To: Design office
Subject: Spraying robot for our overhead greenhouse rails

We run vegetable greenhouses and want to take people out of them during pesticide treatment. We need an unmanned spraying robot that travels on our overhead rails, carries its own liquid and battery, and wets both sides of the leaves. We would take about 200 a year, at a build cost of no more than €4,000 each.

The rail is fixed: one galvanised pipe to EN 10255, 33.7 x 3.2 mm. Every 1.2 m a 40 x 5 mm flat hanger is welded to one flank. It rises between 26 and 31 mm from the pipe's centre plane and turns back over the pipe 100 mm above its centre. You may add stops at the rail's ends. The robot must go on and off anywhere without opening the rail, and may weigh 75 kg full. Nothing may hang lower than 750 mm below the pipe's centre or reach more than 350 mm to either side of it.

It should carry 25 litres, travel at up to 0.5 m/s and run 1.2 hours on 48 V at its full draw of 750 W. We dose between 0.2 and 0.8 l/min. Drops should stay below 350 µm, and the mist must be blown at the crop. We need to aim it from straight down to 120° on either side. We use wettable powders, and blocked outlets are our most frequent fault today.

The houses are hot and humid, and the machines are hosed down, so electrics need IP65 and everything must stand our chemicals. The robot refills from above and recharges at a dock, which we will build to your drawing. Anyone beside it must be able to stop it.

The designer's answer:

**Design decisions**

1. **Size the rail gear for a full-speed hit on the end stop.** The mass budget is 34 kg dry and 59 kg with 25 l. A piece-by-piece estimate comes nearer 40.7 and 65.7 kg, so I size for 65.7 kg, or 645 N. The worst case is this robot meeting a buffer at 0.5 m/s. A 40 x 60 mm cellular polyurethane buffer should stop it with about 840 N, still to be tested. The centre of mass hangs about 0.25 m below the pipe and the axles are 210 mm apart, so 840 x 0.25 / 0.21 = 1,000 N moves from one wheel to the other.

2. **Put the tank beside the cabinet.** Below it, 28 l on the cabinet's 400 x 370 mm plan would be 190 mm deep. With the pump and its hoses 168 mm lower, the robot would reach 461 + 190 + 168 = 819 mm below the pipe, over the 750 mm limit. Beside the cabinet, the filler also stays open to the dock above.

3. **Let battery and wheelbase absorb the emptying tank.** The 7.2 kg battery stands at the arm end. The centre of mass is then at x = 196 mm dry (estimate) and (40.7 x 196 + 25 x 541.5) / 65.7 = 327 mm full. The axles stand at 175 and 385 mm, so it stays between them. The tank-side wheel carries 467 N full and 40 N dry.

4. **Hang everything from one side of the pipe.** A trolley with a plate on each side would need its far plate outside the hangers and could not carry the same axles. One 8 mm aluminium 5052 plate on the near side, 32 mm from the pipe's centre plane, leaves the hangers free.
   - Its two feet fold under the pipe, so the bolts lie in the rail's plane. At the end stop the loaded leg sees 1,540 N x 36 mm / 448 mm³ = 124 MPa, against about 190 MPa yield.
   - The wheels roll on the pipe's crown. Two acetal keepers, 1.2 mm below the pipe, go in after the robot is hooked on from the side.
   - A full-speed hit on the arm-end stop puts about 1,470 N on the tank-side wheel. An axle of 303 would then be at about yield even with a tight nut, and a broken one could drop the robot. Both wheel axles are therefore of 17-4PH stainless aged to 725 MPa yield, about three times that of 303.

5. **Drive both wheels with one motor.** Empty and wet, the tank-side wheel grips with about 40 x 0.28 = 11 N, less than the 16 N needed for 0.4 m/s². Full, the arm-side wheel grips with 178 x 0.28 = 50 N, less than the 68 N of an overtravel stop. Driving both uses the whole weight. Two motors would need a second gearbox and driver, which the cost aim speaks against.
   - One 100 W motor with a 15:1 worm drives both hubs through a 25-tooth gear and two acetal idlers that run dry.
   - It gives 0.32 x 15 x 0.75 x 0.94 x 26/25 / 0.025 = about 140 N and 0.5 m/s at 3,000 rpm.
   - Accelerating the full robot takes 26 N plus rolling drag.

6. **Break the liquid on a disc, not in a fine nozzle.** Powders block small orifices. Here the smallest outlet is a 2 mm jet, which feeds an 86 mm acetal disc at 18,000 rpm.
   - At 0.8 l/min the disc needs 0.0133 kg/s x (81 m/s)² = 88 W, plus air drag, from a 150 W motor.
   - With a wetting agent, 3.8/1,885 x √(0.03 / (1,000 x 0.086)) gives a fine end near 38 µm.

7. **Move much air slowly.** For 20 N of thrust, a 120 mm ducted fan needs 380 W even without losses. An open 406 mm propeller needs 160 W ideally, and its 400 W motor leaves room for real losses. Its axis, shared with the disc, crosses the arm's, so its thrust puts no torque on the swing.

8. **Pass hose and cable through the swing shaft.** A rotary union and slip rings allow endless turning, but ±120° does not need it. A 17 mm bore takes the 8 mm tube and 6.5 mm cable, and a free cable loop absorbs ±140°.
   - A NEMA 23 stepper gives 0.5 x 40 x 0.5 = 10 N m through its worm. The atomizer, about 0.85 kg at 170 mm, needs 1.4 N m.
   - The worm holds without a brake, which saves cost.
   - Head weight and thrust load the front 6006 bearing with at most about 45 x 0.316 / 0.0675 + 45 = 260 N.

9. **Keep liquid below the electronics.** A partition 142 mm above the floor separates valve and meter from battery and boards. Leaks fall to a drained floor. Skins are 1.2 mm stainless 304, reinforced where the arm, cradle and trolley pull. At 200 a year, folded sheet avoids the tooling for a moulded shell.

10. **Stop by stages.** The controller ramps down by measuring wheel, in 0.5² / (2 x 0.4) = 0.31 m. An overtravel switch trips 120 mm before the buffer; stopping there takes 68 N. Stop buttons on both doors and under the floor cut drives, pump and valve.

**How the pieces are made**

- Cabinet, doors, hoods, cradle: laser-cut and folded 304, 1 to 3 mm; round nut holes and bend reliefs are part of the blank. The corners of the cradle's end are then welded to its sides.
- Trolley plate: laser-cut, folded, then reamed in one jig so that the gear centres agree.
- Axles, spindle, hubs, slinger: turned stainless; bearing seats are cut in one chucking. The wheel axles are turned from aged 17-4PH bar.
- Tyres: TPU injected round the hubs.
- Atomizer housings: turned aluminium 6061. Disc: turned and milled acetal, cut all over for balance.
- Head box and gear case: PA12 powder prints, without moulds.
- Tank: rotationally moulded HDPE, 4 mm wall, with generous radii.
- Bought: motors, reducers, drivers, battery, pump, valve, sensors, propeller, bearings, hoses.

**From bare cabinet to robot on the rail**

1. Weld the cabinet; fit glands and grommets.
2. Bolt on the geared trolley, then wheels, charging contacts and measuring wheel.
3. Insert the bench-built swing drive through the far door; add flange and arm.
4. Fit wet bay, electronics, battery and doors.
5. Fit cradle, tank, pump and hoses.
6. Build and wire the head, pin it to the arm, and add the propeller.
7. Hook the robot onto the pipe; fit keepers, sensor plate and hoods.

For service, two doors open both bays, each hood half leaves with two screws, and the strainer shuts itself when opened.

**Does it meet the greenhouse's demands?**

The propeller's cage, the disc's guard and the tank's agitator asked for below are missing from the model that follows, and hold up its release.

- 200 a year: processes with little tooling suit four a week; the hours per robot are to be worked out.
- €4,000: not costed; every part must be priced before release. Single travel motor, self-holding swing, folded sheet and printed housings serve it.
- 75 kg full: met on estimate, 59 kg budgeted and 65.7 kg by pieces, to which cage, disc guard and agitator add; to be weighed.
- Pipe and hangers: not shown yet. A steady 20 N side thrust heels the empty robot an estimated 5.4°; the hangers clear to about 8°. Sudden thrust can swing it nearly twice as far, so the fan's ramp has to be worked out.
- On and off anywhere: met, by removing keepers, sensor plate and hoods.
- 750 mm below the pipe: met, 680 mm with the head down.
- 350 mm sideways: met with the doors shut, 285 mm, or 285 + 395 x sin 8° = 340 mm at the hangers' limit.
- 25 l: met, about 28 l inside.
- 48 V, 750 W, 1.2 h: 1,152 / 750 = 1.54 h from a new pack at its full rated capacity; to be tested. At 80% capacity, the usual end of life, 1.2 h takes 900 / 0.8 / 48 = 23.4 Ah, so the pack has 24 Ah; one of 20 Ah would then run only 1.02 h. As 24 Ah is only 2% more than needed, its capacity at 750 W is to be tested too.
- 0.5 m/s: met, 0.50 m/s at 3,000 rpm.
- 0.2 to 0.8 l/min: met, pump range 0.1 to 1.5 l/min.
- Drops below 350 µm: estimated 40 to 300 µm; to be tested.
- Mist blown at the crop: air speed and cover under the leaves to be tested.
- Aim ±120°: met, ±140°.
- Powders: 2 mm jet behind an 80 mesh strainer; to be tested. The pump's bypass flows only on relief, so nothing stirs the tank and powder can settle; an agitator must be added.
- IP65 and chemicals: to be tested.
- Hot houses: not shown; the closed cabinet's temperature at full draw has to be worked out for battery and drivers.
- Dock: top filling and two charging contacts provided; the dock's drawing is still to be made. Charging at 5 A takes about 5 h.
- Stop within reach: one button on each door, and one under the floor; reach depends on the rail's height and is to be tested. From the near side the one under the floor is 327 mm in under the cabinet, so the near door has its own.

Weak spots, all still open:

- The propeller is open, and the cranked tube guards only part of its sweep. A finger-proof cage must enclose all of it; its weight at the arm end and the lost thrust have to be worked out. Another 40.7 x 21 / 479 = 1.8 kg at the head, taken about the arm-side axle, would lift the dry robot's tank-side wheel, so the cage must stay well below that. Aimed at 120°, the thrust already uses 20 x 0.5 / 9.81 = 1.0 kg of it.
- The toothed disc runs in the open at 81 m/s. It needs a guard that lets the mist out and stays within the 350 mm.
- In a hit at the tank end, the cradle's end may bend; this needs a test. Its corners are welded to the sides, as an end that is only folded could let the tank out.
- The disc motor's shaft seal runs dry at 7.5 m/s and will wear. Its life must be tested and a change interval set, to keep liquid out of the motor.

design.py (build123d, millimetres) builds the pieces and their assembly, and ends with product, the parts list, where each made piece names the folder of its shop programs. Its other words: bodies: what moves as one, the first standing still; joins: how the copies of a body hold; joints: a tree, each at 0 in the pose drawn; stops: copies that meet at the end of a range; loops: pins that close a linkage; couples: gears, screws, belts and cables; followers: pushed along until they touch; springs: their two ends; cables: drawn only; order: each copy with the way it comes from, and how far; show: about six seconds of the product at work; stands: false if it is held, hung or bolted down; mounted: what a wall, door or bench holds; along: threaded on before the wire is fixed; carries: the load of its use; yearly: how many are made in a year; spec: the ratings, loads, sizes and flows of such a product; drives: what moves each axis; tools: tool points with their payload. Part 1 of 4:

FILE: design.py
"""Overhead-rail greenhouse mist sprayer.

A stainless cabinet hangs from a two-wheeled geared trolley on one pipe. The tank sits at one end; at the other a hollow
arm swings a spinning-disc atomizer and a propeller from one side, down over the crop, to the other.
Cabinet coordinates: x from the arm wall toward the tank, y from the rail's plane, z from the cabinet's underside.
"""
import math

from build123d import *


# ---------------------------------------------------------------- sizes
HANG = 168  # the cabinet's underside above the lowest hose
THIN, SKIN, SHEET, PLATE, THICK, HEAVY = 1, 1.2, 1.5, 2, 3, 5  # sheet gauges
RELIEF, SEAM, LEAD_IN = 1.5, 0.3, 0.5
EDGE_BREAK = 0.2  # brushed onto the cut edges that a hand meets
CLEAR = {3: 3.4, 4: 4.5, 5: 5.5, 6: 6.6, 8: 9}
PITCH = {3: 0.5, 4: 0.7, 5: 0.8, 6: 1, 8: 1.25, 10: 1.5}
CLINCH = {4: (5.4, 7.9, 2), 6: (8.7, 11, 4)}  # shank, body, height
WELD_NUT_HOLE, WELD_NUT_COLLAR = 10.5, 0.9  # DIN 929 M8: its collar centres in the sheet
SUNK_HEAD = 11.2  # ISO 10642 M5
STANDOFF_D, STANDOFF_H = 4.2, 8
GLAND_HOLE, GROMMET_HOLE = 12.2, 10  # M12 x 1.5 glands
FLAT_SEAL, FLAT_SEAL_FITTED = 1.5, 1.2

# Rail: EN 10255 pipe, DN 25
RAIL_D, RAIL_WALL, RAIL_Z = 33.7, 3.2, 461
RAIL_FROM, RAIL_TO = -1344, 716  # one length of the greenhouse's rail, with one of its hangers
HANGER_X, HANGER_W, HANGER_R, HANGER_HOLE = -780, 40, 6.5, 11  # one every 1.2 m
HANGER_Y, HANGER_KNEE, HANGER_TOP = 31, 100, 175  # it passes between wheels and far hood while the robot heels 8 degrees
BUFFER_D, BUFFER_H, BUFFER_Y = 40, 60, 55  # behind the rail; it stops the full robot before a tyre meets the end plate
END_T, END_W, RUN_OUT = 8, 26, 110  # the pipe runs on past the stop, for the measuring wheel
MARKER_L, MARKER_Z = 130, -3  # the end magnets are longer than the braking distance

# Cabinet
CAB_L, CAB_HALF, CAB_H = 400, 185, 376
FRAME_Y, ROOF_HALF, BROW_LOW, BROW_HIGH = 165, 159, 332, 348
DOOR_L, DOOR_H, DOOR_DEPTH, DOOR_Z = 398, 325, 18, 165.5
COLLAR_L, COLLAR_H, COLLAR_DEPTH, COLLAR_LAND = 352, 287, 15.4, 4
GASKET_W, GASKET_T = 10, 5
HINGE_IN, HINGE_PIN_D, HINGE_PIN_L, HINGE_COLLAR_D, HINGE_COLLAR_H = 6, 5, 6, 9, 3
DOOR_SWING = 100  # where the stay stops the door, short of the cradle
STAY_PIN, STAY_L, STAY_W, STAY_Y, STAY_Z, TRACK_W = 100, 170, 12, 174, 8, 16  # a sliding stay behind each door's lower edge
SLIDER_D, SLIDER_HEAD, STAY_BASE_D = 6, 11, 13
LINK_Z = STAY_Z + THICK + 0.15
STAY_SPRING_ROOM, STAY_CLIP_AT, STAY_GROOVE = 0.6, LINK_Z + PLATE + 0.2, (4, 0.75)  # for DIN 137 and DIN 6799
HINGE_X, HINGE_Y = DOOR_L - HINGE_IN, CAB_HALF - HINGE_IN
HINGE_PLATE_W, HINGE_SLANT, HINGE_SCREWS = 14, 20, (26, 55)
LOCK_X, LOCK_HOLE, LOCK_FLATS = 45, 22.5, 20.2  # quarter-turn lock cut-out
LOCK_GRIP, LOCK_REACH, LOCK_CAM_W, LOCK_SQUARE = CAB_HALF - FRAME_Y + SKIN, 30, 18, 8
LOCK_RAMP, LOCK_RAMP_ANGLE, LOCK_RAMPS = 2.5, 28, (90, 135, 180, 225, 270)  # draws the door onto its gasket
LOAD_HALF, LOAD_DEPTH = 137, 22
LOAD_WINDOWS = [(70, 0, 64, 220), (264, 8, 96, 76)]  # x, y, length, width
CEILING = CAB_H - SKIN - PLATE
SHELF_Z = 142
DOUBLER_W = 130
SKID_W, SKID_H, SKID_L, SKID_WALL, SKID_R, SKID_X = 40, 25, 320, 1, 3, (70, 330)
EYES = [(CAB_L / 2 + a * 178, b * 118) for a in (-1, 1) for b in (-1, 1)]
AERIAL = (349, -147)
NEAR_STOP, STOP_BUTTON, STOP_HOLE = (335, -110), (335, 110), 22.3  # on the near and the far door, at one height
FLOOR_STOP, SOUNDER = (285, 142), (110, 120)  # under the floor; the button is in reach from the far side, the sounder in earshot from both
LEVEL_GLAND = (364, 36)

# On the end walls, as (y, z)
CLIMATE, CLIMATE_EARS, RANGER = (-7, 330), 47, (73, 372)
SENSOR_SCREWS = [(CLIMATE[0] + a * CLIMATE_EARS, CLIMATE[1]) for a in (-1, 1)] + [(RANGER[0], z) for z in (312, 332)]
WALL_GLANDS = [(-10, 259), (84, 277)]
POWER_BUTTON, POWER_HOLE = (146, 40), 19.2
CRADLE_BOLTS = [(a * y, z) for a in (-1, 1) for y, z in ((60, 19), (155, 30), (155, 160), (155, 190))]
HANGING_BOLTS = [(y, z) for y, z in CRADLE_BOLTS if z > SHELF_Z]
CRADLE_DOUBLER = (40, 90)

# Trolley; x from its middle. It hangs on the near side of the pipe and leaves the far side to the hangers.
TROLLEY_X, CHEEK_Y, CHEEK_T = 280, 40, 8
SLOT_HALF = CHEEK_Y - CHEEK_T
CHEEK_HALF, CHEEK_LOW, CHEEK_R = 120, 408, 12
NOSE_X, NOSE_LOW, NOSE_HIGH = -167, 445, 482  # parts the crop's twine ahead of the wheels
FOOT_W, FOOT_Y, FOOT_PITCH, BACKING, BEAM = 42, 20, 20, (37, 48), (46, 240, 16)
FOOT_X = CHEEK_HALF - FOOT_W / 2
HOOD_X, HOOD_L, HOOD_Y, HOOD_TOP_Y, HOOD_SHOULDER, HOOD_TOP = 255, 195, 118, 76, 444, 515  # its top clears the axle nuts
HOOD_LIP, HOOD_LIP_L, HOOD_SCREW_X, HOOD_SCREW_Y = 15, 160, 60, 126
TONGUE_L, TONGUE_H = 5, 10  # a tongue on each end of the hood hooks under the plate
WHEEL_X, ROLLING_R, GROOVE_R = 105, 25, 19  # longer than the hood, so that the centre of mass stays between the wheels
AXLE_Z = RAIL_Z + RAIL_D / 2 + ROLLING_R
TYRE_HALF, TYRE_D, TYRE_SEAT, SKIRT_D, SKIRT_TO = 14, 60, 38, 48, 19
NECK_FROM, HUB_NECK, HUB_LIP, GEAR_FROM, GEAR_TO = 11, 35, 27, 22.5, 31.5
WHEEL_BEARING, WHEEL_RING_D, WHEEL_BEARING_AT = (15, 32, 9), 20.4, -10  # 6002-2RS
WHEEL_SHOULDER = WHEEL_BEARING_AT + 2 * WHEEL_BEARING[2]
WHEEL_GROOVE = (33.7, 1.3)  # DIN 472 for a 32 bore
AXLE_HEAD, AXLE_SPIGOT, AXLE_END, SPACER_D, SPANNER_HOLE, SPANNER_R = 19, 12, 56, 25, 3, 5
STUD_D, STUD_HEAD, IDLER_HEAD_AT, IDLER_BOSS = 18, 23, 24.5, 30
MODULE, WHEEL_TEETH, IDLER_TEETH, DRIVE_TEETH, BACKLASH = 1.5, 26, 56, 25, 0.15
IDLER_REACH, WHEEL_REACH = MODULE * (DRIVE_TEETH + IDLER_TEETH) / 2, MODULE * (DRIVE_TEETH + 2 * IDLER_TEETH + WHEEL_TEETH) / 2
MESH_ANGLE = math.degrees(math.acos(WHEEL_X / WHEEL_REACH))
DRIVE_Z = AXLE_Z - WHEEL_X * math.tan(math.radians(MESH_ANGLE))
DRIVE_BORE, DRIVE_KEY, DRIVE_KEY_TOP, DRIVE_WASHER = 14, 5, 9.3, 20  # DIN 6885 keyway
CASE_FACE, CASE_WALL, CASE_GAP, CASE_BOSS, CASE_FLOOR = 20, 2, 1.5, 14, 4
CASE_BOLTS = [(-101, 454), (0, 500), (101, 454)]  # (x, z)
GEARBOX_PILOT, GEARBOX_BOLT_R, WORM_OFFSET, WORM_RATIO, MOTOR_Y, MOTOR_D = 19, 24, 25, 15, 70, 57
MOTOR_HOLE, MOTOR_SEAL_D = 62, 78
KEEPER_D, KEEPER_FROM, KEEPER_GAP = 28, -15, 1.2  # the largest galvanised pipe is 0.6 over its size
KEEPER_Z = RAIL_Z - RAIL_D / 2 - KEEPER_GAP - KEEPER_D / 2
SENSOR_T, SENSOR_R, SENSOR_HALF, SENSOR_FOOT, SENSOR_BOLT = 4, 5, 101, (70, 76), (40, 65)  # the plate under the far hood
STRIKER_X, STRIKER_Y = SENSOR_HALF + SENSOR_R + SENSOR_T, BUFFER_Y + BUFFER_D / 2
SENSOR_D, OVERTRAVEL_X, HOOD_GLAND_X, HOOD_GLAND_Y = 12, 70, 40, 98  # M12 x 1
BLOCK_X, BLOCK_Y, BLOCK_SIZE, BLOCK_BOLT_Y = 385, 76, (12, 60, 42), 22  # charging contacts
CONTACT_Y, CONTACT_Z, CHARGE_GLAND_X = 11, 33, 362

# Odometer
POST, ODO_WHEEL_D, LEVER_L, LEVER_Z, LEVER_T = (123, -120), 70, 98, 440, 5
LEVER_ANGLE = 180 - math.degrees(math.asin((-POST[1] - RAIL_D / 2 - ODO_WHEEL_D / 2) / LEVER_L))
LEVER_ROOT_R, LEVER_TIP_R, ENCODER_PILOT, ENCODER_BOLT_R = 13, 21, 20.2, 15
POST_BASE_D, POST_BASE_H, POST_D, POST_JOURNAL, POST_GROOVE = 38, 6, 16, 10, (8, 1.05)  # groove for DIN 6799
BUSH_D, BUSH_H, BUSH_SPIGOT = 22, 16, 16
COIL_R, COIL_WIRE, COIL_PITCH, COIL_TURNS, COIL_Z, COIL_LEGS, COIL_HOOK_R = 10.2, 2, 2.5, 8, 387, (12, 30), 4
COIL_HOLE, POST_TAP, POST_TOP = 2.4, 16, 451
COIL_PRELOAD = 90  # degrees wound up as fitted: the wheel presses on the rail with 6 N
POST_CLIP_AT = LEVER_Z + LEVER_T + PLATE + 0.4
COIL_REACH = math.hypot(COIL_LEGS[1], COIL_R)
COIL_TURN = math.degrees(math.atan2(COIL_R, COIL_LEGS[1]))
CATCH_Z, CATCH_HOLE, CATCH_DEPTH, LEVER_DROP = 432, 6, 5, 4  # the screw in the bush ends in a hole in the post, and stops the lever
CATCH_PLAY = math.degrees(math.asin(CATCH_HOLE / POST_JOURNAL) - math.asin(4 / POST_JOURNAL))
ODO_GLAND = (120, -45)

# Swing joint; lengths run along +x from the outside of the arm wall
ARM_Z, TILT, SWING, OVERRUN = 66, 48, 140, 5  # tilt counts from straight up, swing to each side of straight down
FLANGE_D, FLANGE_T, FLANGE_BOLT_R, FLANGE_CBORE = 100, 12, 40, (10, 6)
LIP_SEAL = (35, 47, 7)  # DIN 3760
SEAL_AT, SEAL_LIP, SEAT_END, FLANGE_SPIGOT = -3, 42, 92, 3  # a wave spring lies between spigot and bearing
ARM_BEARING, ARM_RING_D, ARM_BEARING_AT = (30, 55, 13), 39.6, (5.5, 73)  # 6006
HOUSING_PILOT, HOUSING_FLANGE, HOUSING_FLANGE_T, HOUSING_D, HOUSING_END, HOUSING_LIP = 62, 90, 10, 64, 102, 49
ARM_CLIP_AT = ARM_BEARING_AT[1] + ARM_BEARING[2]
REDUCER_W, REDUCER_END, REDUCER_BORE, REDUCER_WORM = 80, 152, 28, 35  # its screws pass the corners, outside the 55 mm wheel
SPINDLE_BORE, SPINDLE_END, SPINDLE_SPIGOT, JOURNAL_FROM = 17, 162, 36, -13
ARM_GROOVES = [(28.6, 1.6), (26.6, 1.6)]  # DIN 471 for shafts of 30 and 28
KEY_W, KEY_H, KEY_DEPTH, KEY_L = 8, 7, 4, 32  # DIN 6885
CAM_R, LUG_R, LUG_HALF, STOP_TOP, HOME_R, HOME_PITCH = 23, 33, 10, 54, 45, 12
CAM_END = REDUCER_END + HEAVY
CAM_CLIP_AT = CAM_END + 0.5

# Arm and guard
ARM_D, ARM_WALL, ARM_FROM, ARM_TO = 32, 1.5, -24, -368
CRANK_X, CRANK_DROP, GUARD_D, COPE_FROM = -78, 127, 28, 7
ARM_SCREWS = (ARM_FROM - 9, ARM_FROM - 27)
WIRE_HOLE, LEAD_HOLE, HOSE_X, WIRE_AT, LEAD_AT, LEAD_D = 16, 8, -33, (3, 2.5), (-4, 2.5), 4
TUBE_D, TUBE_Y, HEAD_CABLE_D, HEAD_CABLE_Y = 8, -4, 6.5, 4.6  # side by side in the spindle
SEAL_GRIP = 0.6  # the holes of the spindle's seal are this much under tube and cable

# Head; z along the atomizer's axis from the arm's
HEAD_X, CLAMP_X, CLAMP_T, CLAMP_W, CLAMP_H, CLAMP_GAP, CLAMP_BOLT_Y = -304, 43, 8, 56, 24, 1, 22
DECK_Z, DECK_L = CLAMP_H + THICK, 98
CLAMP_PIN_D, CLAMP_PIN_L, CLAMP_PIN_HOLE = 4, 12, 4.3  # a pin through each clamp places and clocks the head on the tube
BOX_L, BOX_W, BOX_TOP, BOX_WALL, BOX_LID, BOX_R = 54, 52, 114, 2.5, 12, 5
BOX_BOSS, BOX_BOSS_H, BOX_BOLT_X, BOX_BOLT_Y, INSERT_D, INSERT_L = 10, 14, 20, 19, 5, 8
BOX_FOOT, BOX_WINDOW = 8, (29, 46)  # the feet limit the squeeze of the gasket
ESC_Y, ESC_BOLT_X = 16, 9
ATOM_D, ATOM_SEAM, ATOM_TOP, BASE_SCREW_Z = 50, 158, 249, BOX_TOP - BOX_LID / 2
ATOM_FOOT, ATOM_BORE, ATOM_SPIGOT_L, BASE_TAP, SEAM_SCREW_Z = 36, 36, 16, 10, ATOM_SEAM + 5
ATOM_FLOOR, ATOM_LID, ATOM_ROOM, ATOM_WIRE, ATOM_PILOT = 4, 6, 44, 12, 14
ATOM_GROOVE, ATOM_GROOVE_AT = (41.7, 2.1), ATOM_SEAM + 10.5  # for an O-ring 41 x 1.5
ATOM_MOUTH, ATOM_MOUTH_TO, ATOM_RAMP = 45, ATOM_SEAM + 8, 1.5  # wider than the O-ring, so that it passes the screw holes
BOX_NECK, BOX_NECK_BORE, BOX_NECK_Z = 42, 34, BOX_TOP - BOX_LID - 9  # narrower than the lid's bore, so that the O-ring passes the screw holes
FOOT_GROOVE, FOOT_GROOVE_AT = (30.2, 3.3), BOX_NECK_Z + 2.5  # for an O-ring 30 x 2.5
DISC_MOTOR_BOLT_R, DISC_SHAFT, DISC_SEAT, DISC_FLAT = 12.5, 8, 6, 2.5
RING_D, RING_H, RING_WELL, RING_FLOOR, RING_HOLE = 60, 17, 34, 8, 9
JET_R, JET_D, INLET_Z, INLET_TAP, DRAIN_D, DRAIN_Z = 21.5, 2, 7, 7, 3, 9.6
INLET_SEAT, WEIR_D, WEIR_TOP, RING_SLEEVE = (11, 1), 14, 13, 5.1
SLINGER_D, SLINGER_T, SLINGER_HUB, SLINGER_H = 30, 1.5, 12, 5
DISC_REGISTER = 2  # the slinger's hub centres the disc
DISC_Z = ATOM_TOP + RING_H + 2
DISC_D, DISC_H, DISC_WEB, DISC_DISH, DISC_POCKET_R, DISC_RIBS, DISC_RIB_W = 86, 9, 3, 66, 2, 12, 1.6
DISC_TEETH, DISC_RIM, DISC_RIM_H, DISC_SLOT = 48, 80, 6, 3
DISC_GROOVES, DISC_GROOVE_R, DISC_GROOVE_W, DISC_GROOVE_H = 24, (20, 36), 1.5, 0.8
FAN_BOLT_R, FAN_MOTOR_D, FAN_MOTOR_H, PROP_D, PROP_HUB_H, PROP_BOLT_R, PROP_ANGLE = 12.5, 56, 28, 406, 7, 6, 12

# Tank and cradle
CRADLE_END, CRADLE_Z, CRADLE_HIGH, CRADLE_LOW, CRADLE_TAB = 680, 3, 208, 139, 50
CRADLE_HOLE, CRADLE_LIP, END_WINDOW = 7, 30, (300, 82)
CRADLE_WINDOWS = [(480, 105, 90, 100), (572, 105, 60, 100), (470, -110, 70, 90), (642, -35, 40, 100)]  # x, y, length, width
WINDOW, WINDOW_R = [(416, 25), (643, 25), (643, 120), (416, 177)], 16
TANK_FROM, TANK_TO, TANK_HALF, TANK_WALL, TANK_R, TANK_EDGE_R = 406, 677, 182, 4, 14, 10
TANK_Z, TANK_TOP, TANK_STEP_TOP, TANK_STEP_X, TANK_RAMP = CRADLE_Z + SHEET, 311, 318, 524, 14
NECK, NECK_D, NECK_H, NECK_PITCH = (624, -95), 62, 21, 4.233  # GPI 63-485 neck, as on pesticide cans
NECK_HOLE, NECK_BORE, NECK_FLANGE, NECK_RELIEF, NECK_THREAD_AT = 57, 50, 70, 56, 7
PORT_HOLE, BOSS_D, BOSS_H, BOSS_WAY = 25, 36, 12, 46
G_HALF, G_HALF_PITCH = 20.955, 1.814  # ISO 228 G1/2
OUTLET, RETURN = (585, 0), (582, -100)
TANK_DRAIN, COCK_Z = (640, 70), 16
FLOOR_PORTS = [OUTLET, RETURN, TANK_DRAIN]
LEVEL_PORT, FILL_PORT = (470, 40), (620, 80)
PUMP_X, PUMP_Z = 456, -72
MOUNT_Y, MOUNT_D, MOUNT_L, MOUNT_TAP = 27, 15, 30, 6  # the pump's rubber mounts

# Inside the cabinet
VALVE, VALVE_HOLE, VALVE_BOLT_Y, METER_X, METER_BOLT_Y, WET_Z = (372, -45), 17, 18, 247, 35, 22
VALVE_SEAT, VALVE_LIFT, PLUNGER_L = 18, 5, 36
PUMP_GLAND, FLOOR_DRAIN = (378, 30), (200, 110)
BATTERY_X, BATTERY_SIZE, STRAP_W, STRAP_FOOT, TRAY_RIM = 102, (100, 260, 150), 25, 22, 15
STRAP_BOLT_Y, STRAP_H, PAD_Y, PAD_L = BATTERY_SIZE[1] / 2 + 14, BATTERY_SIZE[2] + 2.1, 110, 30  # a screw behind each door
BATTERY_PLUG = (28, -138, 125)  # shrouded plugs on the near end, for load and charge
PANEL_FROM, PANEL_TO, PANEL_Y, PANEL_TOP, PANEL_FOOT = 178, 370, 30, 298, 62
PANEL_BOLTS = [(x, PANEL_Y + 53) for x in (190, 275, 358)]
BOARD_AT, BOARD_SIZE, BOARD_HOLE, BOARD_R = (253, 200), (140, 90, 1.6), 3.2, 3
BOARD_BOLTS = [(a * 64, b * 24) for a in (-1, 0, 1) for b in (-1, 1)]
SOCKET_PITCH, SOCKET_ROW = 16, 37
SOCKET_NAMES = [["button", "home", "flow", "valve", "pump", "coil", "supply", "bus"],
                ["climate", "range", "odometer", "marker", "level", "doors", "stop", "modem"]]
SOCKETS = {name: ((k - 3.5) * SOCKET_PITCH, row) for row, names in zip((-SOCKET_ROW, SOCKET_ROW), SOCKET_NAMES) for k, name in enumerate(names)}
JST = {"PH": (2, 3.9, 4.5, 8), "XH": (2.5, 4.9, 5.8, 9), "VH": (3.96, 3.9, 8.5, 16.5)}  # pitch, length beyond the pins, width, height
# Sensors, modem and bus share one plug and one pin-out. Each other lead has a pitch or a number of poles that fits no other socket.
COMMON_PLUG = ("XH", 4)
OWN_PLUGS = {"supply": ("VH", 2), "doors": ("PH", 2), "stop": ("PH", 3), "valve": ("XH", 2), "pump": ("XH", 3), "coil": ("XH", 5), "button": ("XH", 6)}
PLUGS = {name: OWN_PLUGS.get(name, COMMON_PLUG) for name in SOCKETS}
COMMON_SOCKETS = [at for name, at in SOCKETS.items() if name not in OWN_PLUGS]
SUPPLY_PIN_HOLE = 1.7  # for the posts of a JST VH header
GROMMET_Y = -12
GROMMETS = [(BOARD_AT[0] + SOCKETS[name][0], GROMMET_Y) for name in SOCKET_NAMES[0][:5]] + [(386, -60), (322, 135), FLOOR_STOP]
REED_X, REED_Z, MAGNET_X = 200, 321, 190  # each door's magnet faces one end of its reed
TERMINAL_H = 8
EAR = 7  # screw holes beyond the case of a bought module
MODEM, CONVERTER, DRIVER = (40, 80, 24), (36, 74, 24), (75, 104, 34)
BREAKER, CONTACTOR, TERMINALS = (36, 70, 65), (44, 50, 55), (40, 70, 30)
MODEM_AT, CONVERTER_AT, DRIVERS_AT = (348, 212), (244, 272), [(226, 220), (322, 220)]  # (x, z)
BREAKER_AT, CONTACTOR_AT, TERMINALS_AT = (205, -110), (268, -120), (340, -110)  # (x, y)

# ---------------------------------------------------------------- frames and patterns
UP, DOWN = Rot(0, 0, 0), Rot(180, 0, 0)
RIGHT, LEFT = Rot(0, 90, 0), Rot(0, -90, 0)
BACK, FRONT = Rot(-90, 0, 0), Rot(90, 0, 0)
SIDES = [Rot(0, 0, 0), Rot(0, 0, 180)]
STANDING = (Align.CENTER, Align.CENTER, Align.MIN)


def polar(radius, angle):
    return radius * math.cos(math.radians(angle)), radius * math.sin(math.radians(angle))


def circle_of(radius, count, start=45):
    return [polar(radius, start + 360 * k / count) for k in range(count)]


def corners(x, y):
    return [(a * x, b * y) for a in (-1, 1) for b in (-1, 1)]


def around(radius, z, count):
    """Places on a cylinder about z, each facing outward; the first is on +x."""
    return [Rot(0, 0, 360 * k / count) * Pos(radius, 0, z) * RIGHT for k in range(count)]


def tip_d(teeth):
    return MODULE * (teeth + 2)


def meshed(teeth, mate_teeth, mate_turn, bearing):
    """The turn that puts a gear in mesh with its mate, from which it lies at the given bearing."""
    return bearing + 180 + (180 + (bearing - mate_turn) * mate_teeth) / teeth


def ears(at, size, lying=False):
    reach = size[1] / 2 + EAR
    return [(at[0] + a * reach, at[1]) if lying else (at[0], at[1] + a * reach) for a in (-1, 1)]


FLANGE_BOLTS = circle_of(FLANGE_BOLT_R, 4)
FOOT_HOLES = [(a * FOOT_PITCH / 2, 0) for a in (-1, 1)]
FOOT_BOLTS = [(TROLLEY_X + a * FOOT_X + x, y) for a in (-1, 1) for x, y in FOOT_HOLES]
HOOD_BOLTS = [(HOOD_X + x, y) for x, y in corners(HOOD_SCREW_X, HOOD_SCREW_Y)]
SENSOR_BOLTS = [(HOOD_X + a * SENSOR_BOLT[0], SENSOR_BOLT[1]) for a in (-1, 1)]
BLOCK_BOLTS = [(BLOCK_X, BLOCK_Y + a * BLOCK_BOLT_Y) for a in (-1, 1)]
HOOD_GLANDS = [(HOOD_X + a * HOOD_GLAND_X, HOOD_GLAND_Y) for a in (-1, 0, 1)]
CHARGE_GLANDS = [(CHARGE_GLAND_X, BLOCK_Y + a * CONTACT_Y) for a in (-1, 1)]
ROOF_GLANDS = [ODO_GLAND, *HOOD_GLANDS, *CHARGE_GLANDS, LEVEL_GLAND]
IDLER_X, IDLER_RISE = polar(IDLER_REACH, MESH_ANGLE)
AXLES_AT, KEEPERS_AT, IDLERS_AT = ([(a * x, z) for a in (-1, 1)] for x, z in ((WHEEL_X, AXLE_Z), (WHEEL_X, KEEPER_Z), (IDLER_X, DRIVE_Z + IDLER_RISE)))
MOTOR_AT = (TROLLEY_X + WORM_OFFSET, -MOTOR_Y)
ROOF_HOLES = [(CLEAR[8], FOOT_BOLTS + [POST]), (CLEAR[6], EYES), (CLEAR[5], BLOCK_BOLTS), (GLAND_HOLE, ROOF_GLANDS), (MOTOR_HOLE, [MOTOR_AT])]
HINGE_BOLTS = [(HINGE_X - polar(s, HINGE_SLANT)[1], a * (HINGE_Y - polar(s, HINGE_SLANT)[0])) for a in (-1, 1) for s in HINGE_SCREWS]
STAY_OPEN = Vector(STAY_PIN, STAY_Y - HINGE_Y).rotate(Axis.Z, DOOR_SWING)  # the door's pin, from the hinge
SLIDER_X = [HINGE_X - STAY_PIN - STAY_L, HINGE_X - STAY_OPEN.X - math.sqrt(STAY_L ** 2 - (STAY_OPEN.Y + HINGE_Y - STAY_Y) ** 2)]  # shut, open
VALVE_BOLTS = [(VALVE[0], VALVE[1] + a * VALVE_BOLT_Y) for a in (-1, 1)]
METER_BOLTS = [(METER_X, a * METER_BOLT_Y) for a in (-1, 1)]
STRAP_BOLTS = [(BATTERY_X, a * STRAP_BOLT_Y) for a in (-1, 1)]
SWITCHGEAR_BOLTS = ears(BREAKER_AT, BREAKER) + ears(CONTACTOR_AT, CONTACTOR) + ears(TERMINALS_AT, TERMINALS)
SHELF_NUTS = STRAP_BOLTS + PANEL_BOLTS + SWITCHGEAR_BOLTS
FRONT_STUDS = ears(MODEM_AT, MODEM) + ears(CONVERTER_AT, CONVERTER, lying=True)
BACK_STUDS = [p for at in DRIVERS_AT for p in ears(at, DRIVER)]
PUMP_MOUNTS = [(PUMP_X, a * MOUNT_Y) for a in (-1, 1)]
PROP_BOLTS = circle_of(PROP_BOLT_R, 2, 90)
CLAMP_BOLTS = corners(CLAMP_X, CLAMP_BOLT_Y)
CLAMP_PINS = [(a * CLAMP_X, 0) for a in (-1, 1)]
HOME_BOLTS = [(-HOME_R, a * HOME_PITCH / 2) for a in (-1, 1)]


# ---------------------------------------------------------------- features
def boss(d, z0, z1, at=((0, 0),), mode=Mode.ADD):
    with Locations(*[(x, y, z0) for x, y in at]):
        Cylinder(d / 2, z1 - z0, align=STANDING, mode=mode)


def bore(d, z0, z1, at=((0, 0),)):
    boss(d, z0, z1, at, Mode.SUBTRACT)


def tapped(d, depth):
    """A blind tapped hole down from z = 0, drilled three pitches deeper."""
    bore(d, -depth, 0)
    bore(d - PITCH[d], -depth - 3 * PITCH[d], 0)


def block(x0, x1, y0, y1, z0, z1, mode=Mode.ADD):
    with Locations((x0, y0, z0)):
        Box(x1 - x0, y1 - y0, z1 - z0, align=Align.MIN, mode=mode)


def holes(d, at):
    """Round holes in the sketch being drawn."""
    with Locations(*at):
        Circle(d / 2, mode=Mode.SUBTRACT)


def rims(part, *sizes):
    """The circular edges about z of the given (diameter, z)."""
    return [e for e in part.edges().filter_by(GeomType.CIRCLE) for d, z in sizes
            if abs(2 * e.radius - d) < 0.001 and (e.arc_center - Vector(0, 0, z)).length < 0.001]


def nearest(sketch, *points):
    return [sketch.vertices().sort_by_distance((*p, 0))[0] for p in points]


def hexagon(flats, z=0):
    with BuildSketch(Plane.XY.offset(z)) as outline:
        RegularPolygon(flats / 2, 6, major_radius=False)
    return outline.sketch


def windows(sizes, z):
    with BuildSketch(Plane.XY.offset(z)) as outline:
        for x, y, length, width in sizes:
            with Locations((x, y)):
                RectangleRounded(length, width, WINDOW_R)
    return outline.sketch


def tapered(root, tip, length):
    """Two round ends, the second on +x, joined by their tangents."""
    lean = 90 + math.degrees(math.asin((tip - root) / length))
    (x0, y0), (x1, y1) = polar(root, lean), polar(tip, lean)
    with BuildSketch() as outline:
        with BuildLine():
            ThreePointArc((x0, y0), (-root, 0), (x0, -y0))
            Line((x0, -y0), (length + x1, -y1))
            ThreePointArc((length + x1, -y1), (length + tip, 0), (length + x1, y1))
            Line((length + x1, y1), (x0, y0))
        make_face()
    return outline.sketch


def folded(plane, points, gauge, radius=None):
    """Section of a bent sheet: one face runs through the points, the metal lies to their left."""
    radius = radius or gauge
    path = [Vector(*p) for p in points]
    ways = [(b - a).normalized() for a, b in zip(path, path[1:])]
    lefts = [Vector(-w.Y, w.X) for w in ways]
    other = [p + (a + b) * (gauge / (1 + a.dot(b))) for p, a, b in zip(path, lefts[:1] + lefts, lefts + lefts[-1:])]
    with BuildSketch(plane) as strip:
        Polygon(*[(p.X, p.Y) for p in path + other[::-1]], align=None)
        for k in range(1, len(path) - 1):
            outer, inner = (path[k], other[k]) if ways[k - 1].cross(ways[k]).Z > 0 else (other[k], path[k])
            fillet(nearest(strip, (inner.X, inner.Y)), radius)
            fillet(nearest(strip, (outer.X, outer.Y)), radius + gauge)
    return strip.sketch


def break_edges(sheet, size):
    """Chamfers a sheet's outline and cut-outs on both faces; size 0 leaves it as cut. Round holes stay square, for clinch nuts and seals."""
    if not size:
        return
    sides, skin, cut = {}, list(sheet.faces().sort_by(SortBy.AREA)[-2:]), []
    for face in sheet.faces():
        for edge in face.edges():
            sides.setdefault(edge, []).append(face)
    for face in skin:
        for edge in face.edges():
            other = next(f for f in sides[edge] if f != face)
            if face.normal_at(edge @ 0.5).dot(other.normal_at(edge @ 0.5)) < 0.5:
                cut.append(edge)
            elif other not in skin:
                skin.append(other)
    chamfer([edge for edge in cut if not edge.is_closed], size)


def gear_outline(teeth, z):
    """Involute spur gear, 20 degrees, with a tooth on +x."""
    pitch = MODULE * teeth / 2
    base, tip, root = pitch * math.cos(math.radians(20)), pitch + MODULE, pitch - 1.25 * MODULE
    start = max(base, root)

    def involute(r):
        return math.degrees(math.tan(math.acos(base / r)) - math.acos(base / r))

    def half(r):
        return math.degrees((math.pi * MODULE / 2 - BACKLASH) / (2 * pitch)) + involute(pitch) - involute(r)

    with BuildSketch(Plane.XY.offset(z)) as outline:
        with BuildLine():
            for k in range(teeth):
                middle = 360 * k / teeth
                for side in (-1, 1):
                    ThreePointArc(*[polar(r, middle + side * half(r)) for r in (start, (start + tip) / 2, tip)])
                    if start > root:
                        Line(polar(root, middle + side * half(start)), polar(start, middle + side * half(start)))
                Line(polar(tip, middle - half(tip)), polar(tip, middle + half(tip)))
                Line(polar(root, middle + half(start)), polar(root, middle + 360 / teeth - half(start)))
        make_face()
    return outline.sketch


# ---------------------------------------------------------------- rail
def make_rail():
    with BuildPart() as rail:
        with BuildSketch(Plane.YZ.offset(RAIL_FROM)):
            Circle(RAIL_D / 2)
            Circle(RAIL_D / 2 - RAIL_WALL, mode=Mode.SUBTRACT)
        extrude(amount=RAIL_TO - RAIL_FROM)
    return rail.part


def make_end_plate():
    """Welded to the pipe's far flank; it holds a buffer in line with the sensor plate."""
    with BuildPart() as plate:
        with BuildSketch():
            with Locations((BUFFER_Y / 2, 0)):
                SlotCenterToCenter(BUFFER_Y, END_W)
            holes(RAIL_D, [(0, 0)])
            holes(CLEAR[8], [(BUFFER_Y, 0)])
        extrude(amount=END_T)
    return plate.part


def make_rail_hanger():
    """Welded to the pipe's far flank; it reaches round the wheels to a bolt above the pipe's centre."""
    line = [(RAIL_D / 2, -HEAVY / 2), (HANGER_Y, -HEAVY / 2), (HANGER_Y, HANGER_KNEE),
            (HEAVY / 2, HANGER_KNEE + HANGER_Y - HEAVY / 2), (HEAVY / 2, HANGER_TOP)]
    with BuildPart() as hanger:
        extrude(folded(Plane.YZ, line, HEAVY, HANGER_R), HANGER_W / 2, both=True)
        with Locations(FRONT):
            bore(HANGER_HOLE, -HEAVY, HEAVY, [(0, HANGER_TOP - HANGER_W / 2)])
    return hanger.part


# ---------------------------------------------------------------- cabinet
BROW = [(FRAME_Y, BROW_LOW), (CAB_HALF, BROW_LOW), (CAB_HALF, BROW_HIGH), (ROOF_HALF, CAB_H)]
ROOF_LINE = BROW + [(-y, z) for y, z in BROW[::-1]]


def gable():
    with BuildSketch(Plane.YZ) as outline:
        Polygon((-FRAME_Y, 0), (FRAME_Y, 0), *ROOF_LINE, align=None)
        fillet(nearest(outline, *ROOF_LINE[1:-1]), 2 * SKIN)
    return outline.sketch


def make_cabinet_body(edge_break=EDGE_BREAK):
    """Floor and arm wall, folded from one sheet."""
    with BuildPart() as body:
        extrude(folded(Plane.XZ, [(0, CAB_H), (0, 0), (CAB_L - SKIN, 0)], SKIN), CAB_HALF, both=True)
        extrude(gable(), CAB_L, mode=Mode.INTERSECT)
        with BuildSketch(Plane.YZ):
            for d, at in [(HOUSING_PILOT + 0.4, [(0, ARM_Z)]), (CLEAR[5], [(y, ARM_Z + z) for y, z in FLANGE_BOLTS]),
                          (GLAND_HOLE, WALL_GLANDS), (POWER_HOLE, [POWER_BUTTON]), (CLINCH[4][0], SENSOR_SCREWS)]:
                with Locations(*at):
                    Circle(d / 2)
        extrude(amount=SKIN, mode=Mode.SUBTRACT)
        bore(CLINCH[4][0], 0, SKIN, HINGE_BOLTS)
        bore(CLEAR[4], 0, SKIN, VALVE_BOLTS + METER_BOLTS)
        bore(VALVE_HOLE, 0, SKIN, [VALVE])
        bore(STOP_HOLE, 0, SKIN, [FLOOR_STOP, SOUNDER])
        bore(GLAND_HOLE, 0, SKIN, [PUMP_GLAND, FLOOR_DRAIN])
        break_edges(body, edge_break)
    return body.part


def make_tank_wall(edge_break=EDGE_BREAK):
    with BuildPart() as wall:
        extrude(gable(), SKIN)
        with BuildSketch(Plane.YZ):
            for at in CRADLE_BOLTS:
                with Locations(at):
                    Circle((CLEAR[6] if at in HANGING_BOLTS else CLINCH[6][0]) / 2)
        extrude(amount=SKIN, mode=Mode.SUBTRACT)
        break_edges(wall, edge_break)
    return wall.part


def make_cradle_doubler():
    """Takes the pull of the cradle's upper screws from the thin tank wall into a door frame."""
    with BuildPart() as doubler:
        with BuildSketch(Plane.YZ):
            with Locations((SKIN - FRAME_Y, SHELF_Z + THICK)):
                RectangleRounded(*CRADLE_DOUBLER, THICK, align=Align.MIN)
            holes(CLINCH[6][0], HANGING_BOLTS[:2])
        extrude(amount=THICK / 2, both=True)
    return doubler.part


def make_roof():
    with BuildPart() as roof:
        line = [(FRAME_Y - SKIN, BROW_LOW), *ROOF_LINE[1:-1], (SKIN - FRAME_Y, BROW_LOW)]
        extrude(folded(Plane.YZ.offset(SKIN), line, SKIN), CAB_L - 2 * SKIN)
        for d, at in ROOF_HOLES + [(CLEAR[4], HOOD_BOLTS), (CLEAR[6], [AERIAL, *SENSOR_BOLTS])]:
            bore(d, CAB_H - SKIN, CAB_H, at)
        bore(HINGE_PIN_D, BROW_LOW, BROW_LOW + SKIN, [(HINGE_X, a * HINGE_Y) for a in (-1, 1)])
    return roof.part


def make_load_frame():
    """Channel under the roof that takes the trolley's bolts to the end walls."""
    top = CAB_H - SKIN
    with BuildPart() as frame:
        line = [(LOAD_HALF, top - LOAD_DEPTH), (LOAD_HALF, top), (-LOAD_HALF, top), (-LOAD_HALF, top - LOAD_DEPTH)]
        extrude(folded(Plane.YZ.offset(SKIN), line, PLATE), CAB_L - 2 * SKIN)
        for d, at in ROOF_HOLES + [(CLINCH[4][0], HOOD_BOLTS), (CLINCH[6][0], SENSOR_BOLTS)]:
            bore(d, CEILING, top, at)
        bore(GLAND_HOLE + 2 * SEAM, CEILING, top, ROOF_GLANDS)  # play for the welding jig
        extrude(windows(LOAD_WINDOWS, CEILING), PLATE, mode=Mode.SUBTRACT)
    return frame.part


def make_door_frame():
    with BuildPart() as frame:
        with BuildSketch(Plane.XZ.offset(FRAME_Y - SKIN)) as face:
            with Locations((0, SKIN)):
                Rectangle(CAB_L - 2 * SKIN, BROW_LOW - SKIN, align=(Align.CENTER, Align.MIN))
            fillet(face.vertices().group_by(Axis.Y)[0], SKIN)
            with Locations((0, DOOR_Z)):
                RectangleRounded(COLLAR_L - 2 * COLLAR_LAND, COLLAR_H - 2 * COLLAR_LAND, PLATE, mode=Mode.SUBTRACT)
        extrude(amount=SKIN)
    return frame.part


def make_collar_half():
    """Two of these make the rim round a door opening that the gasket seals on."""
    x, z = COLLAR_L / 2, COLLAR_H / 2
    with BuildPart() as collar:
        extrude(folded(Plane.XZ.offset(FRAME_Y), [(-x, 0), (-x, -z), (x, -z), (x, 0)], SKIN), COLLAR_DEPTH)
    return collar.part


def make_partition():
    """Shelf between the wet bay and the electronics."""
    with BuildPart() as shelf:
        with BuildSketch():
            with Locations((CAB_L / 2, 0)):
                Rectangle(CAB_L - 2 * SKIN, 2 * (FRAME_Y - SKIN))
            holes(CLINCH[4][0], SHELF_NUTS)
            holes(GROMMET_HOLE, GROMMETS)
        extrude(amount=SHEET)
    return shelf.part


def make_wall_doubler():
    """Takes the arm's moment straight into floor and partition; -x is up."""
    low, high = 2 * SKIN, SHELF_Z - SHEET
    with BuildPart() as doubler:
        with BuildSketch():
            with Locations((ARM_Z - (low + high) / 2, 0)):
                RectangleRounded(high - low, DOUBLER_W, THICK)
            holes(HOUSING_PILOT + 0.4, [(0, 0)])
            holes(CLEAR[5], FLANGE_BOLTS)
        extrude(amount=THICK)
    return doubler.part


def make_skid():
    with BuildPart() as skid:
        with BuildSketch(Plane.XZ):
            RectangleRounded(SKID_W, SKID_H, SKID_R)
            RectangleRounded(SKID_W - 2 * SKID_WALL, SKID_H - 2 * SKID_WALL, SKID_R - SKID_WALL, mode=Mode.SUBTRACT)
        extrude(amount=SKID_L / 2, both=True)
        chamfer([edge for end in skid.faces().filter_by(Axis.Y) for edge in end.edges()], EDGE_BREAK)
    return skid.part


def make_skid_cap():
    with BuildPart() as cap:
        with BuildSketch():
            RectangleRounded(SKID_W - SKID_WALL, SKID_H - SKID_WALL, SKID_R - SKID_WALL / 2)
        extrude(amount=SKIN)
    return cap.part


def door_pan(stop, edge_break):
    """A pan with its face on z = 0."""
    half, bend = DOOR_H / 2, 2 * SKIN + RELIEF
    with BuildPart() as door:
        extrude(folded(Plane.XZ, [(0, DOOR_DEPTH), (0, 0), (DOOR_L, 0), (DOOR_L, DOOR_DEPTH)], SKIN), half - bend, both=True)
        extrude(folded(Plane.YZ.offset(bend), [(-half, DOOR_DEPTH), (-half, 0), (half, 0), (half, DOOR_DEPTH)], SKIN), DOOR_L - 2 * bend)
        for x in (0, DOOR_L - SKIN):  # the flanges reach on to close the corners
            block(x, x + SKIN, -half + SKIN + SEAM, half - SKIN - SEAM, bend, DOOR_DEPTH)
        for y in (-half, half - SKIN):
            block(SKIN, DOOR_L - SKIN, y, y + SKIN, bend, DOOR_DEPTH)
        with BuildSketch(Pos(LOCK_X, 0)):
            Circle(LOCK_HOLE / 2)
            Rectangle(LOCK_FLATS, LOCK_HOLE, mode=Mode.INTERSECT)
        extrude(amount=SKIN, mode=Mode.SUBTRACT)
        with Locations(Pos(HINGE_X, 0, HINGE_IN) * FRONT):
            bore(HINGE_PIN_D + 0.2, -half, half)
        break_edges(door, edge_break)
        bore(STOP_HOLE, 0, SKIN, [stop])
    return door.part


def make_near_door(edge_break=EDGE_BREAK):
    return door_pan(NEAR_STOP, edge_break)


def make_far_door(edge_break=EDGE_BREAK):
    return door_pan(STOP_BUTTON, edge_break)


def make_door_gasket():
    with BuildPart() as gasket:
        with BuildSketch():
            RectangleRounded(COLLAR_L - SKIN + GASKET_W, COLLAR_H - SKIN + GASKET_W, GASKET_W / 2)
            RectangleRounded(COLLAR_L - SKIN - GASKET_W, COLLAR_H - SKIN - GASKET_W, PLATE, mode=Mode.SUBTRACT)
        extrude(amount=GASKET_T)
    return gasket.part


def make_hinge_plate():
    with BuildPart() as plate:
        with BuildSketch():
            with Locations((HINGE_SCREWS[1] / 2, 0)):
                SlotCenterToCenter(HINGE_SCREWS[1], HINGE_PLATE_W)
            holes(HINGE_PIN_D + 0.1, [(0, 0)])
            holes(CLEAR[4], [(s, 0) for s in HINGE_SCREWS])
        extrude(amount=HEAVY)
    return plate.part


def make_hinge_pin():
    d, top = HINGE_PIN_D - 0.1, HINGE_COLLAR_H + HINGE_PIN_L
    with BuildPart() as pin:
        boss(d, -THICK, top)
        boss(HINGE_COLLAR_D, 0, HINGE_COLLAR_H)
        chamfer(rims(pin, (d, top), (d, -THICK)), LEAD_IN)
    return pin.part


def make_stay_track():
    """Welded edge-on to the door frame, along y = 0."""
    run = SLIDER_X[1] - SLIDER_X[0] + PLATE
    with BuildPart() as track:
        with BuildSketch() as outline:
            Rectangle(run + 20, TRACK_W, align=(Align.CENTER, Align.MAX))
            fillet(outline.vertices().group_by(Axis.Y)[0], HEAVY)
            with Locations((0, FRAME_Y - STAY_Y)):
                SlotOverall(run + SLIDER_D + 0.1, SLIDER_D + 0.5, mode=Mode.SUBTRACT)
        extrude(amount=THICK)
    return track.part


def make_stay_link():
    with BuildPart() as link:
        with BuildSketch():
            with Locations((STAY_L / 2, 0)):
                SlotCenterToCenter(STAY_L, STAY_W)
            holes(HINGE_PIN_D + 0.1, [(0, 0)])
            holes(HINGE_PIN_D + 0.2, [(STAY_L, 0)])
        extrude(amount=PLATE)
    return link.part


def make_stay_slider():
    head, spigot = STAY_Z - STAY_SPRING_ROOM, HINGE_PIN_D - 0.1
    with BuildPart() as slider:
        boss(SLIDER_HEAD, head - PLATE, head)
        boss(SLIDER_D, head, LINK_Z)
        boss(spigot, LINK_Z, LINK_Z + PLATE)
        chamfer(rims(slider, (spigot, LINK_Z + PLATE)), LEAD_IN)
    return slider.part


def make_stay_pin():
    """Stands on the door's lower flange."""
    d, top = HINGE_PIN_D - 0.1, LINK_Z + HINGE_PIN_L - LEAD_IN
    with BuildPart() as pin:
        boss(STAY_BASE_D, DOOR_Z - DOOR_H / 2 + SKIN, LINK_Z - 0.15)
        boss(d, STAY_Z, STAY_CLIP_AT)
        boss(STAY_GROOVE[0], STAY_CLIP_AT, top)
        boss(d, STAY_CLIP_AT + STAY_GROOVE[1], top)
        chamfer(rims(pin, (d, top)), LEAD_IN)
    return pin.part


def make_lock_cam():
    with BuildPart() as cam:
        with BuildSketch():
            with Locations(((LOCK_CAM_W / 2 - LOCK_REACH) / 2, 0)):
                SlotOverall(LOCK_REACH + LOCK_CAM_W / 2, LOCK_CAM_W)
            Rectangle(LOCK_SQUARE + 0.2, LOCK_SQUARE + 0.2, mode=Mode.SUBTRACT)
        extrude(amount=THICK)
        rise, lean = polar(1, LOCK_RAMP_ANGLE)
        for side in LOCK_RAMPS:
            x, y = polar(LOCK_CAM_W / 2, side)
            split(bisect_by=Plane((x + LOCK_CAM_W / 2 - LOCK_REACH, y, THICK - LOCK_RAMP), z_dir=(*polar(-lean, side), -rise)))
    return cam.part


def make_battery_tray():
    half = BATTERY_SIZE[0] / 2 + 2 * SKIN
    with BuildPart() as tray:
        extrude(folded(Plane.XZ, [(-half, TRAY_RIM), (-half, 0), (half, 0), (half, TRAY_RIM)], SKIN), BATTERY_SIZE[1] / 2, both=True)
        with BuildSketch():
            RectangleRounded(STRAP_W, BATTERY_SIZE[1] + 2 * STRAP_FOOT, THICK)
            holes(CLEAR[4], [(0, a * STRAP_BOLT_Y) for a in (-1, 1)])
        extrude(amount=SKIN)
        extrude(windows([(0, 0, BATTERY_SIZE[0] - 2 * TRAY_RIM, BATTERY_SIZE[1] - 2 * STRAP_W)], 0), SKIN, mode=Mode.SUBTRACT)
    return tray.part


def make_battery_strap():
    y, foot = BATTERY_SIZE[1] / 2 + 1, BATTERY_SIZE[1] / 2 + STRAP_FOOT
    with BuildPart() as strap:
        extrude(folded(Plane.YZ, [(-foot, 0), (-y, 0), (-y, STRAP_H), (y, STRAP_H), (y, 0), (foot, 0)], PLATE), STRAP_W / 2, both=True)
        bore(CLEAR[4], 0, PLATE, [(0, a * STRAP_BOLT_Y) for a in (-1, 1)])
    return strap.part


def make_board_plate():
    with BuildPart() as plate:
        line = [(PANEL_Y, PANEL_TOP), (PANEL_Y, SHELF_Z), (PANEL_Y + PANEL_FOOT, SHELF_Z)]
        extrude(folded(Plane.YZ.offset(PANEL_FROM), line, PLATE), PANEL_TO - PANEL_FROM)
        bore(CLEAR[4], SHELF_Z, SHELF_Z + PLATE, PANEL_BOLTS)
        with Locations(Pos(0, PANEL_Y, 0) * FRONT):
            bore(STANDOFF_D, -PLATE, 0, [(BOARD_AT[0] + x, BOARD_AT[1] + z) for x, z in BOARD_BOLTS])
            bore(4, -PLATE, 0, FRONT_STUDS + BACK_STUDS)
    return plate.part


# ---------------------------------------------------------------- trolley
def gear_room(margin, plane):
    """The outline round the five travel gears, a margin outside their teeth."""
    with BuildSketch(plane) as outline:
        with Locations((0, DRIVE_Z + IDLER_RISE)):
            SlotCenterToCenter(2 * IDLER_X, tip_d(IDLER_TEETH) + 2 * margin)
        with Locations(*AXLES_AT):
            Circle(tip_d(WHEEL_TEETH) / 2 + margin)
        with Locations((0, DRIVE_Z)):
            Circle(tip_d(DRIVE_TEETH) / 2 + margin)
    return outline.sketch

def make_trolley_plate():
    """Carries wheels, keepers and gearbox; its two feet reach in under the rail."""
    inner = Plane.XZ.offset(SLOT_HALF)
    with BuildPart() as plate:
        line = [(-CHEEK_Y, AXLE_Z), (-CHEEK_Y, CAB_H), (FOOT_Y, CAB_H)]
        extrude(folded(Plane.YZ, line, CHEEK_T, CHEEK_R), CHEEK_HALF, both=True)
        extrude(gear_room(CASE_GAP + CASE_WALL, inner), CHEEK_T)
        with BuildSketch(inner):
            with Locations((NOSE_X, NOSE_LOW)):
                RectangleRounded(-NOSE_X, NOSE_HIGH - NOSE_LOW, THICK, align=Align.MIN)
            with Locations((-CHEEK_HALF, CHEEK_LOW)):  # holds down the hood's tongue
                RectangleRounded(2 * CHEEK_T, TONGUE_H, PLATE, align=(Align.CENTER, Align.MIN))
        extrude(amount=CHEEK_T)
        with BuildSketch(Plane.XZ):
            with Locations((0, CAB_H)):
                RectangleRounded(2 * (CHEEK_HALF - FOOT_W), 2 * (CHEEK_LOW - CAB_H), HEAVY)
        extrude(amount=CHEEK_Y, both=True, mode=Mode.SUBTRACT)
        bore(CLEAR[8], CAB_H, CAB_H + CHEEK_T, [(x - TROLLEY_X, y) for x, y in FOOT_BOLTS])
        with Locations(FRONT):
            bore(AXLE_SPIGOT, SLOT_HALF, CHEEK_Y, AXLES_AT + KEEPERS_AT + IDLERS_AT)
            bore(GEARBOX_PILOT, SLOT_HALF, CHEEK_Y, [(0, DRIVE_Z)])
            bore(4, SLOT_HALF, CHEEK_Y, CASE_BOLTS)
        with Locations(Pos(0, -SLOT_HALF, DRIVE_Z) * BACK):
            with PolarLocations(GEARBOX_BOLT_R, 4, 45):
                CounterSinkHole(CLEAR[5] / 2, SUNK_HEAD / 2, CHEEK_T, 90)
    return plate.part


def make_gear_case():
    """Shuts the gears in against the trolley plate; the tyres' skirts cover its two large holes."""
    with BuildPart() as case:
        extrude(gear_room(CASE_GAP + CASE_WALL, Plane.XY.offset(CASE_FACE)), SLOT_HALF - CASE_FACE)
        extrude(gear_room(CASE_GAP, Plane.XY.offset(CASE_FACE + CASE_WALL)), SLOT_HALF, mode=Mode.SUBTRACT)
        boss(CASE_BOSS, CASE_FACE, SLOT_HALF, CASE_BOLTS)
        bore(CLEAR[8], CASE_FACE, SLOT_HALF - CASE_FLOOR, CASE_BOLTS)
        bore(CLEAR[4], CASE_FACE, SLOT_HALF, CASE_BOLTS)
        bore(tip_d(WHEEL_TEETH) + CASE_GAP, CASE_FACE, SLOT_HALF, AXLES_AT)
        bore(DRIVE_WASHER + CASE_GAP, CASE_FACE, SLOT_HALF, [(0, DRIVE_Z)])
    return case.part


def make_sensor_plate():
    """Holds the three rail sensors beyond the hangers' path; its ends are folded out to meet the buffers."""
    face, low, (foot_half, foot_y) = CHEEK_Y - SENSOR_T, RAIL_Z - BUFFER_D / 2, SENSOR_FOOT
    with BuildPart() as plate:
        extrude(folded(Plane.YZ, [(face, low), (face, CAB_H), (foot_y, CAB_H)], SENSOR_T, SENSOR_R), foot_half, both=True)
        block(-SENSOR_HALF + RELIEF, SENSOR_HALF - RELIEF, face, CHEEK_Y, CHEEK_LOW, low)
        ends = [(-STRIKER_X, STRIKER_Y), (-STRIKER_X, face), (STRIKER_X, face), (STRIKER_X, STRIKER_Y)]
        extrude(folded(Plane.XY.offset(low), ends, SENSOR_T, SENSOR_R), BUFFER_D)
        bore(CLEAR[6], CAB_H, CAB_H + SENSOR_T, [(x - HOOD_X, y) for x, y in SENSOR_BOLTS])
        with Locations(Pos(0, 0, RAIL_Z + MARKER_Z) * BACK):
            bore(SENSOR_D, face, CHEEK_Y, [(a * OVERTRAVEL_X, 0) for a in (-1, 0, 1)])
    return plate.part


def make_backing_plate():
    """Spreads the pull of the trolley's rear foot over the load frame, beside the tank wall."""
    with BuildPart() as plate:
        with BuildSketch():
            RectangleRounded(*BACKING, HEAVY)
            holes(WELD_NUT_HOLE, FOOT_HOLES)
        extrude(amount=THICK)
    return plate.part


def make_cross_beam():
    """Takes the pull of the trolley's front foot out toward the load frame's flanges."""
    width, length, depth = BEAM
    with BuildPart() as beam:
        extrude(folded(Plane.XZ, [(-width / 2, depth), (-width / 2, 0), (width / 2, 0), (width / 2, depth)], SHEET), length / 2, both=True)
        bore(WELD_NUT_HOLE, 0, SHEET, FOOT_HOLES)
    return beam.part


def make_hood_half(edge_break=EDGE_BREAK):
    half, bend = HOOD_L / 2, 2 * THIN + RELIEF
    low, high = CAB_H + bend, HOOD_SHOULDER - bend
    with BuildPart() as hood:
        crown = [(-CHEEK_Y, HOOD_TOP), (-HOOD_TOP_Y, HOOD_TOP), (-HOOD_Y, HOOD_SHOULDER), (-HOOD_Y, low)]
        extrude(folded(Plane.YZ, crown, THIN), half - THIN - 2 * SEAM, both=True)
        slope = math.degrees(math.atan2(HOOD_Y - HOOD_TOP_Y, HOOD_TOP - HOOD_SHOULDER))
        with BuildSketch(Plane.YZ.offset(-half), Plane.YZ.offset(half - bend)):  # room for the bends of the two ends
            with Locations((-HOOD_Y, HOOD_SHOULDER)):
                Rectangle(2 * bend, HOOD_SHOULDER - CAB_H, align=(Align.CENTER, Align.MAX))
                Rectangle(2 * bend, 2 * bend, rotation=-slope)
        extrude(amount=bend, mode=Mode.SUBTRACT)
        ends = [(-half, bend - HOOD_Y), (-half, -HOOD_Y), (half, -HOOD_Y), (half, bend - HOOD_Y)]
        extrude(folded(Plane.XY.offset(low), ends, THIN), high - low)
        with BuildSketch(Plane.YZ.offset(-half), Plane.YZ.offset(half - THIN)):
            Polygon((bend - HOOD_Y, CAB_H + SEAM), (-CHEEK_Y, CAB_H + SEAM), *crown[:2], (bend - HOOD_Y, HOOD_SHOULDER + bend + RELIEF), align=None)
        extrude(amount=THIN)
        lip = [(THIN - HOOD_Y, low), (THIN - HOOD_Y, CAB_H), (-HOOD_Y - HOOD_LIP, CAB_H)]
        extrude(folded(Plane.YZ, lip[::-1], THIN), HOOD_LIP_L / 2, both=True)
        bore(CLEAR[4], CAB_H, CAB_H + THIN, [(a * HOOD_SCREW_X, -HOOD_SCREW_Y) for a in (-1, 1)])
        for x in (-half, half - THIN):
            block(x, x + THIN, -CHEEK_Y, TONGUE_L - CHEEK_Y, CHEEK_LOW - TONGUE_H, CHEEK_LOW - SEAM)
        break_edges(hood, edge_break)
    return hood.part


def make_geared_hub():
    seat, (groove_d, groove_w) = WHEEL_BEARING[1], WHEEL_GROOVE
    with BuildPart() as hub:
        boss(TYRE_SEAT, -TYRE_HALF, NECK_FROM)
        boss(HUB_NECK, NECK_FROM, GEAR_FROM)
        extrude(gear_outline(WHEEL_TEETH, GEAR_FROM), GEAR_TO - GEAR_FROM)
        bore(HUB_LIP, -TYRE_HALF, GEAR_TO)
        bore(seat, -TYRE_HALF, WHEEL_SHOULDER)
        bore(groove_d, WHEEL_BEARING_AT - groove_w, WHEEL_BEARING_AT)
        chamfer(rims(hub, (seat, -TYRE_HALF)), LEAD_IN)
    return hub.part


def make_tyre():
    """Moulded onto its hub; the bottom of its groove rolls on the crown of the pipe."""
    with BuildPart() as tyre:
        with BuildSketch(Plane.XZ):
            Rectangle(TYRE_D / 2, 2 * TYRE_HALF, align=(Align.MIN, Align.CENTER))
            holes(2 * GROOVE_R, [(ROLLING_R + GROOVE_R, 0)])
        revolve(axis=Axis.Z)
        boss(SKIRT_D, TYRE_HALF, SKIRT_TO)
        bore(TYRE_SEAT, -TYRE_HALF, NECK_FROM)
        bore(HUB_NECK, NECK_FROM, SKIRT_TO)
    return tyre.part


def stub_axle(head_d, head_h, start, journal_d, end):
    """A head with holes for a pin spanner, a journal, a spigot in the trolley plate, and M10 behind it."""
    spigot, neck, face = AXLE_SPIGOT - 0.04, CHEEK_Y - 1, start - head_h
    with BuildPart() as axle:
        boss(head_d, face, start)
        boss(journal_d, start, end)
        boss(spigot, end, neck)
        boss(10, neck, AXLE_END)
        chamfer(rims(axle, (journal_d, end), (spigot, neck), (head_d, face)), LEAD_IN)
        chamfer(rims(axle, (10, AXLE_END)), 1)
        bore(SPANNER_HOLE, face, face + SPANNER_HOLE, circle_of(SPANNER_R, 2, 0))
    return axle.part


def make_wheel_axle():
    return stub_axle(AXLE_HEAD, THICK, WHEEL_BEARING_AT, WHEEL_BEARING[0], SLOT_HALF - 1)


def make_idler_axle():
    return stub_axle(STUD_HEAD, PLATE, IDLER_HEAD_AT, STUD_D - 0.15, SLOT_HALF)


def make_keeper_axle():
    return stub_axle(STUD_HEAD, THICK, KEEPER_FROM - SEAM, STUD_D - 0.2, SLOT_HALF)


def make_wheel_spacer():
    with BuildPart() as spacer:
        boss(AXLE_HEAD, WHEEL_SHOULDER, SLOT_HALF)
        boss(SPACER_D, GEAR_FROM, SLOT_HALF)
        bore(WHEEL_BEARING[0] + 0.2, WHEEL_SHOULDER, SLOT_HALF)
    return spacer.part


def make_drive_gear():
    with BuildPart() as gear:
        extrude(gear_outline(DRIVE_TEETH, GEAR_FROM), GEAR_TO - GEAR_FROM)
        bore(DRIVE_BORE, GEAR_FROM, GEAR_TO)
        chamfer(rims(gear, (DRIVE_BORE, GEAR_TO)), LEAD_IN)
        block(0, DRIVE_KEY_TOP, -DRIVE_KEY / 2, DRIVE_KEY / 2, GEAR_FROM, GEAR_TO, Mode.SUBTRACT)
    return gear.part


def make_idler_gear():
    """Acetal, so that it runs dry between the stainless gears and on its axle."""
    with BuildPart() as gear:
        extrude(gear_outline(IDLER_TEETH, GEAR_FROM), GEAR_TO - GEAR_FROM)
        boss(IDLER_BOSS, GEAR_TO, SLOT_HALF - 0.15)
        bore(STUD_D, GEAR_FROM, SLOT_HALF)
        bore(STUD_HEAD + 1, GEAR_FROM, IDLER_HEAD_AT + 0.15)
    return gear.part


def make_keeper_roller():
    with BuildPart() as roller:
        boss(KEEPER_D, KEEPER_FROM, SLOT_HALF - SEAM)
        chamfer(roller.edges().filter_by(GeomType.CIRCLE), 1)
        bore(STUD_D, KEEPER_FROM, SLOT_HALF)
    return roller.part
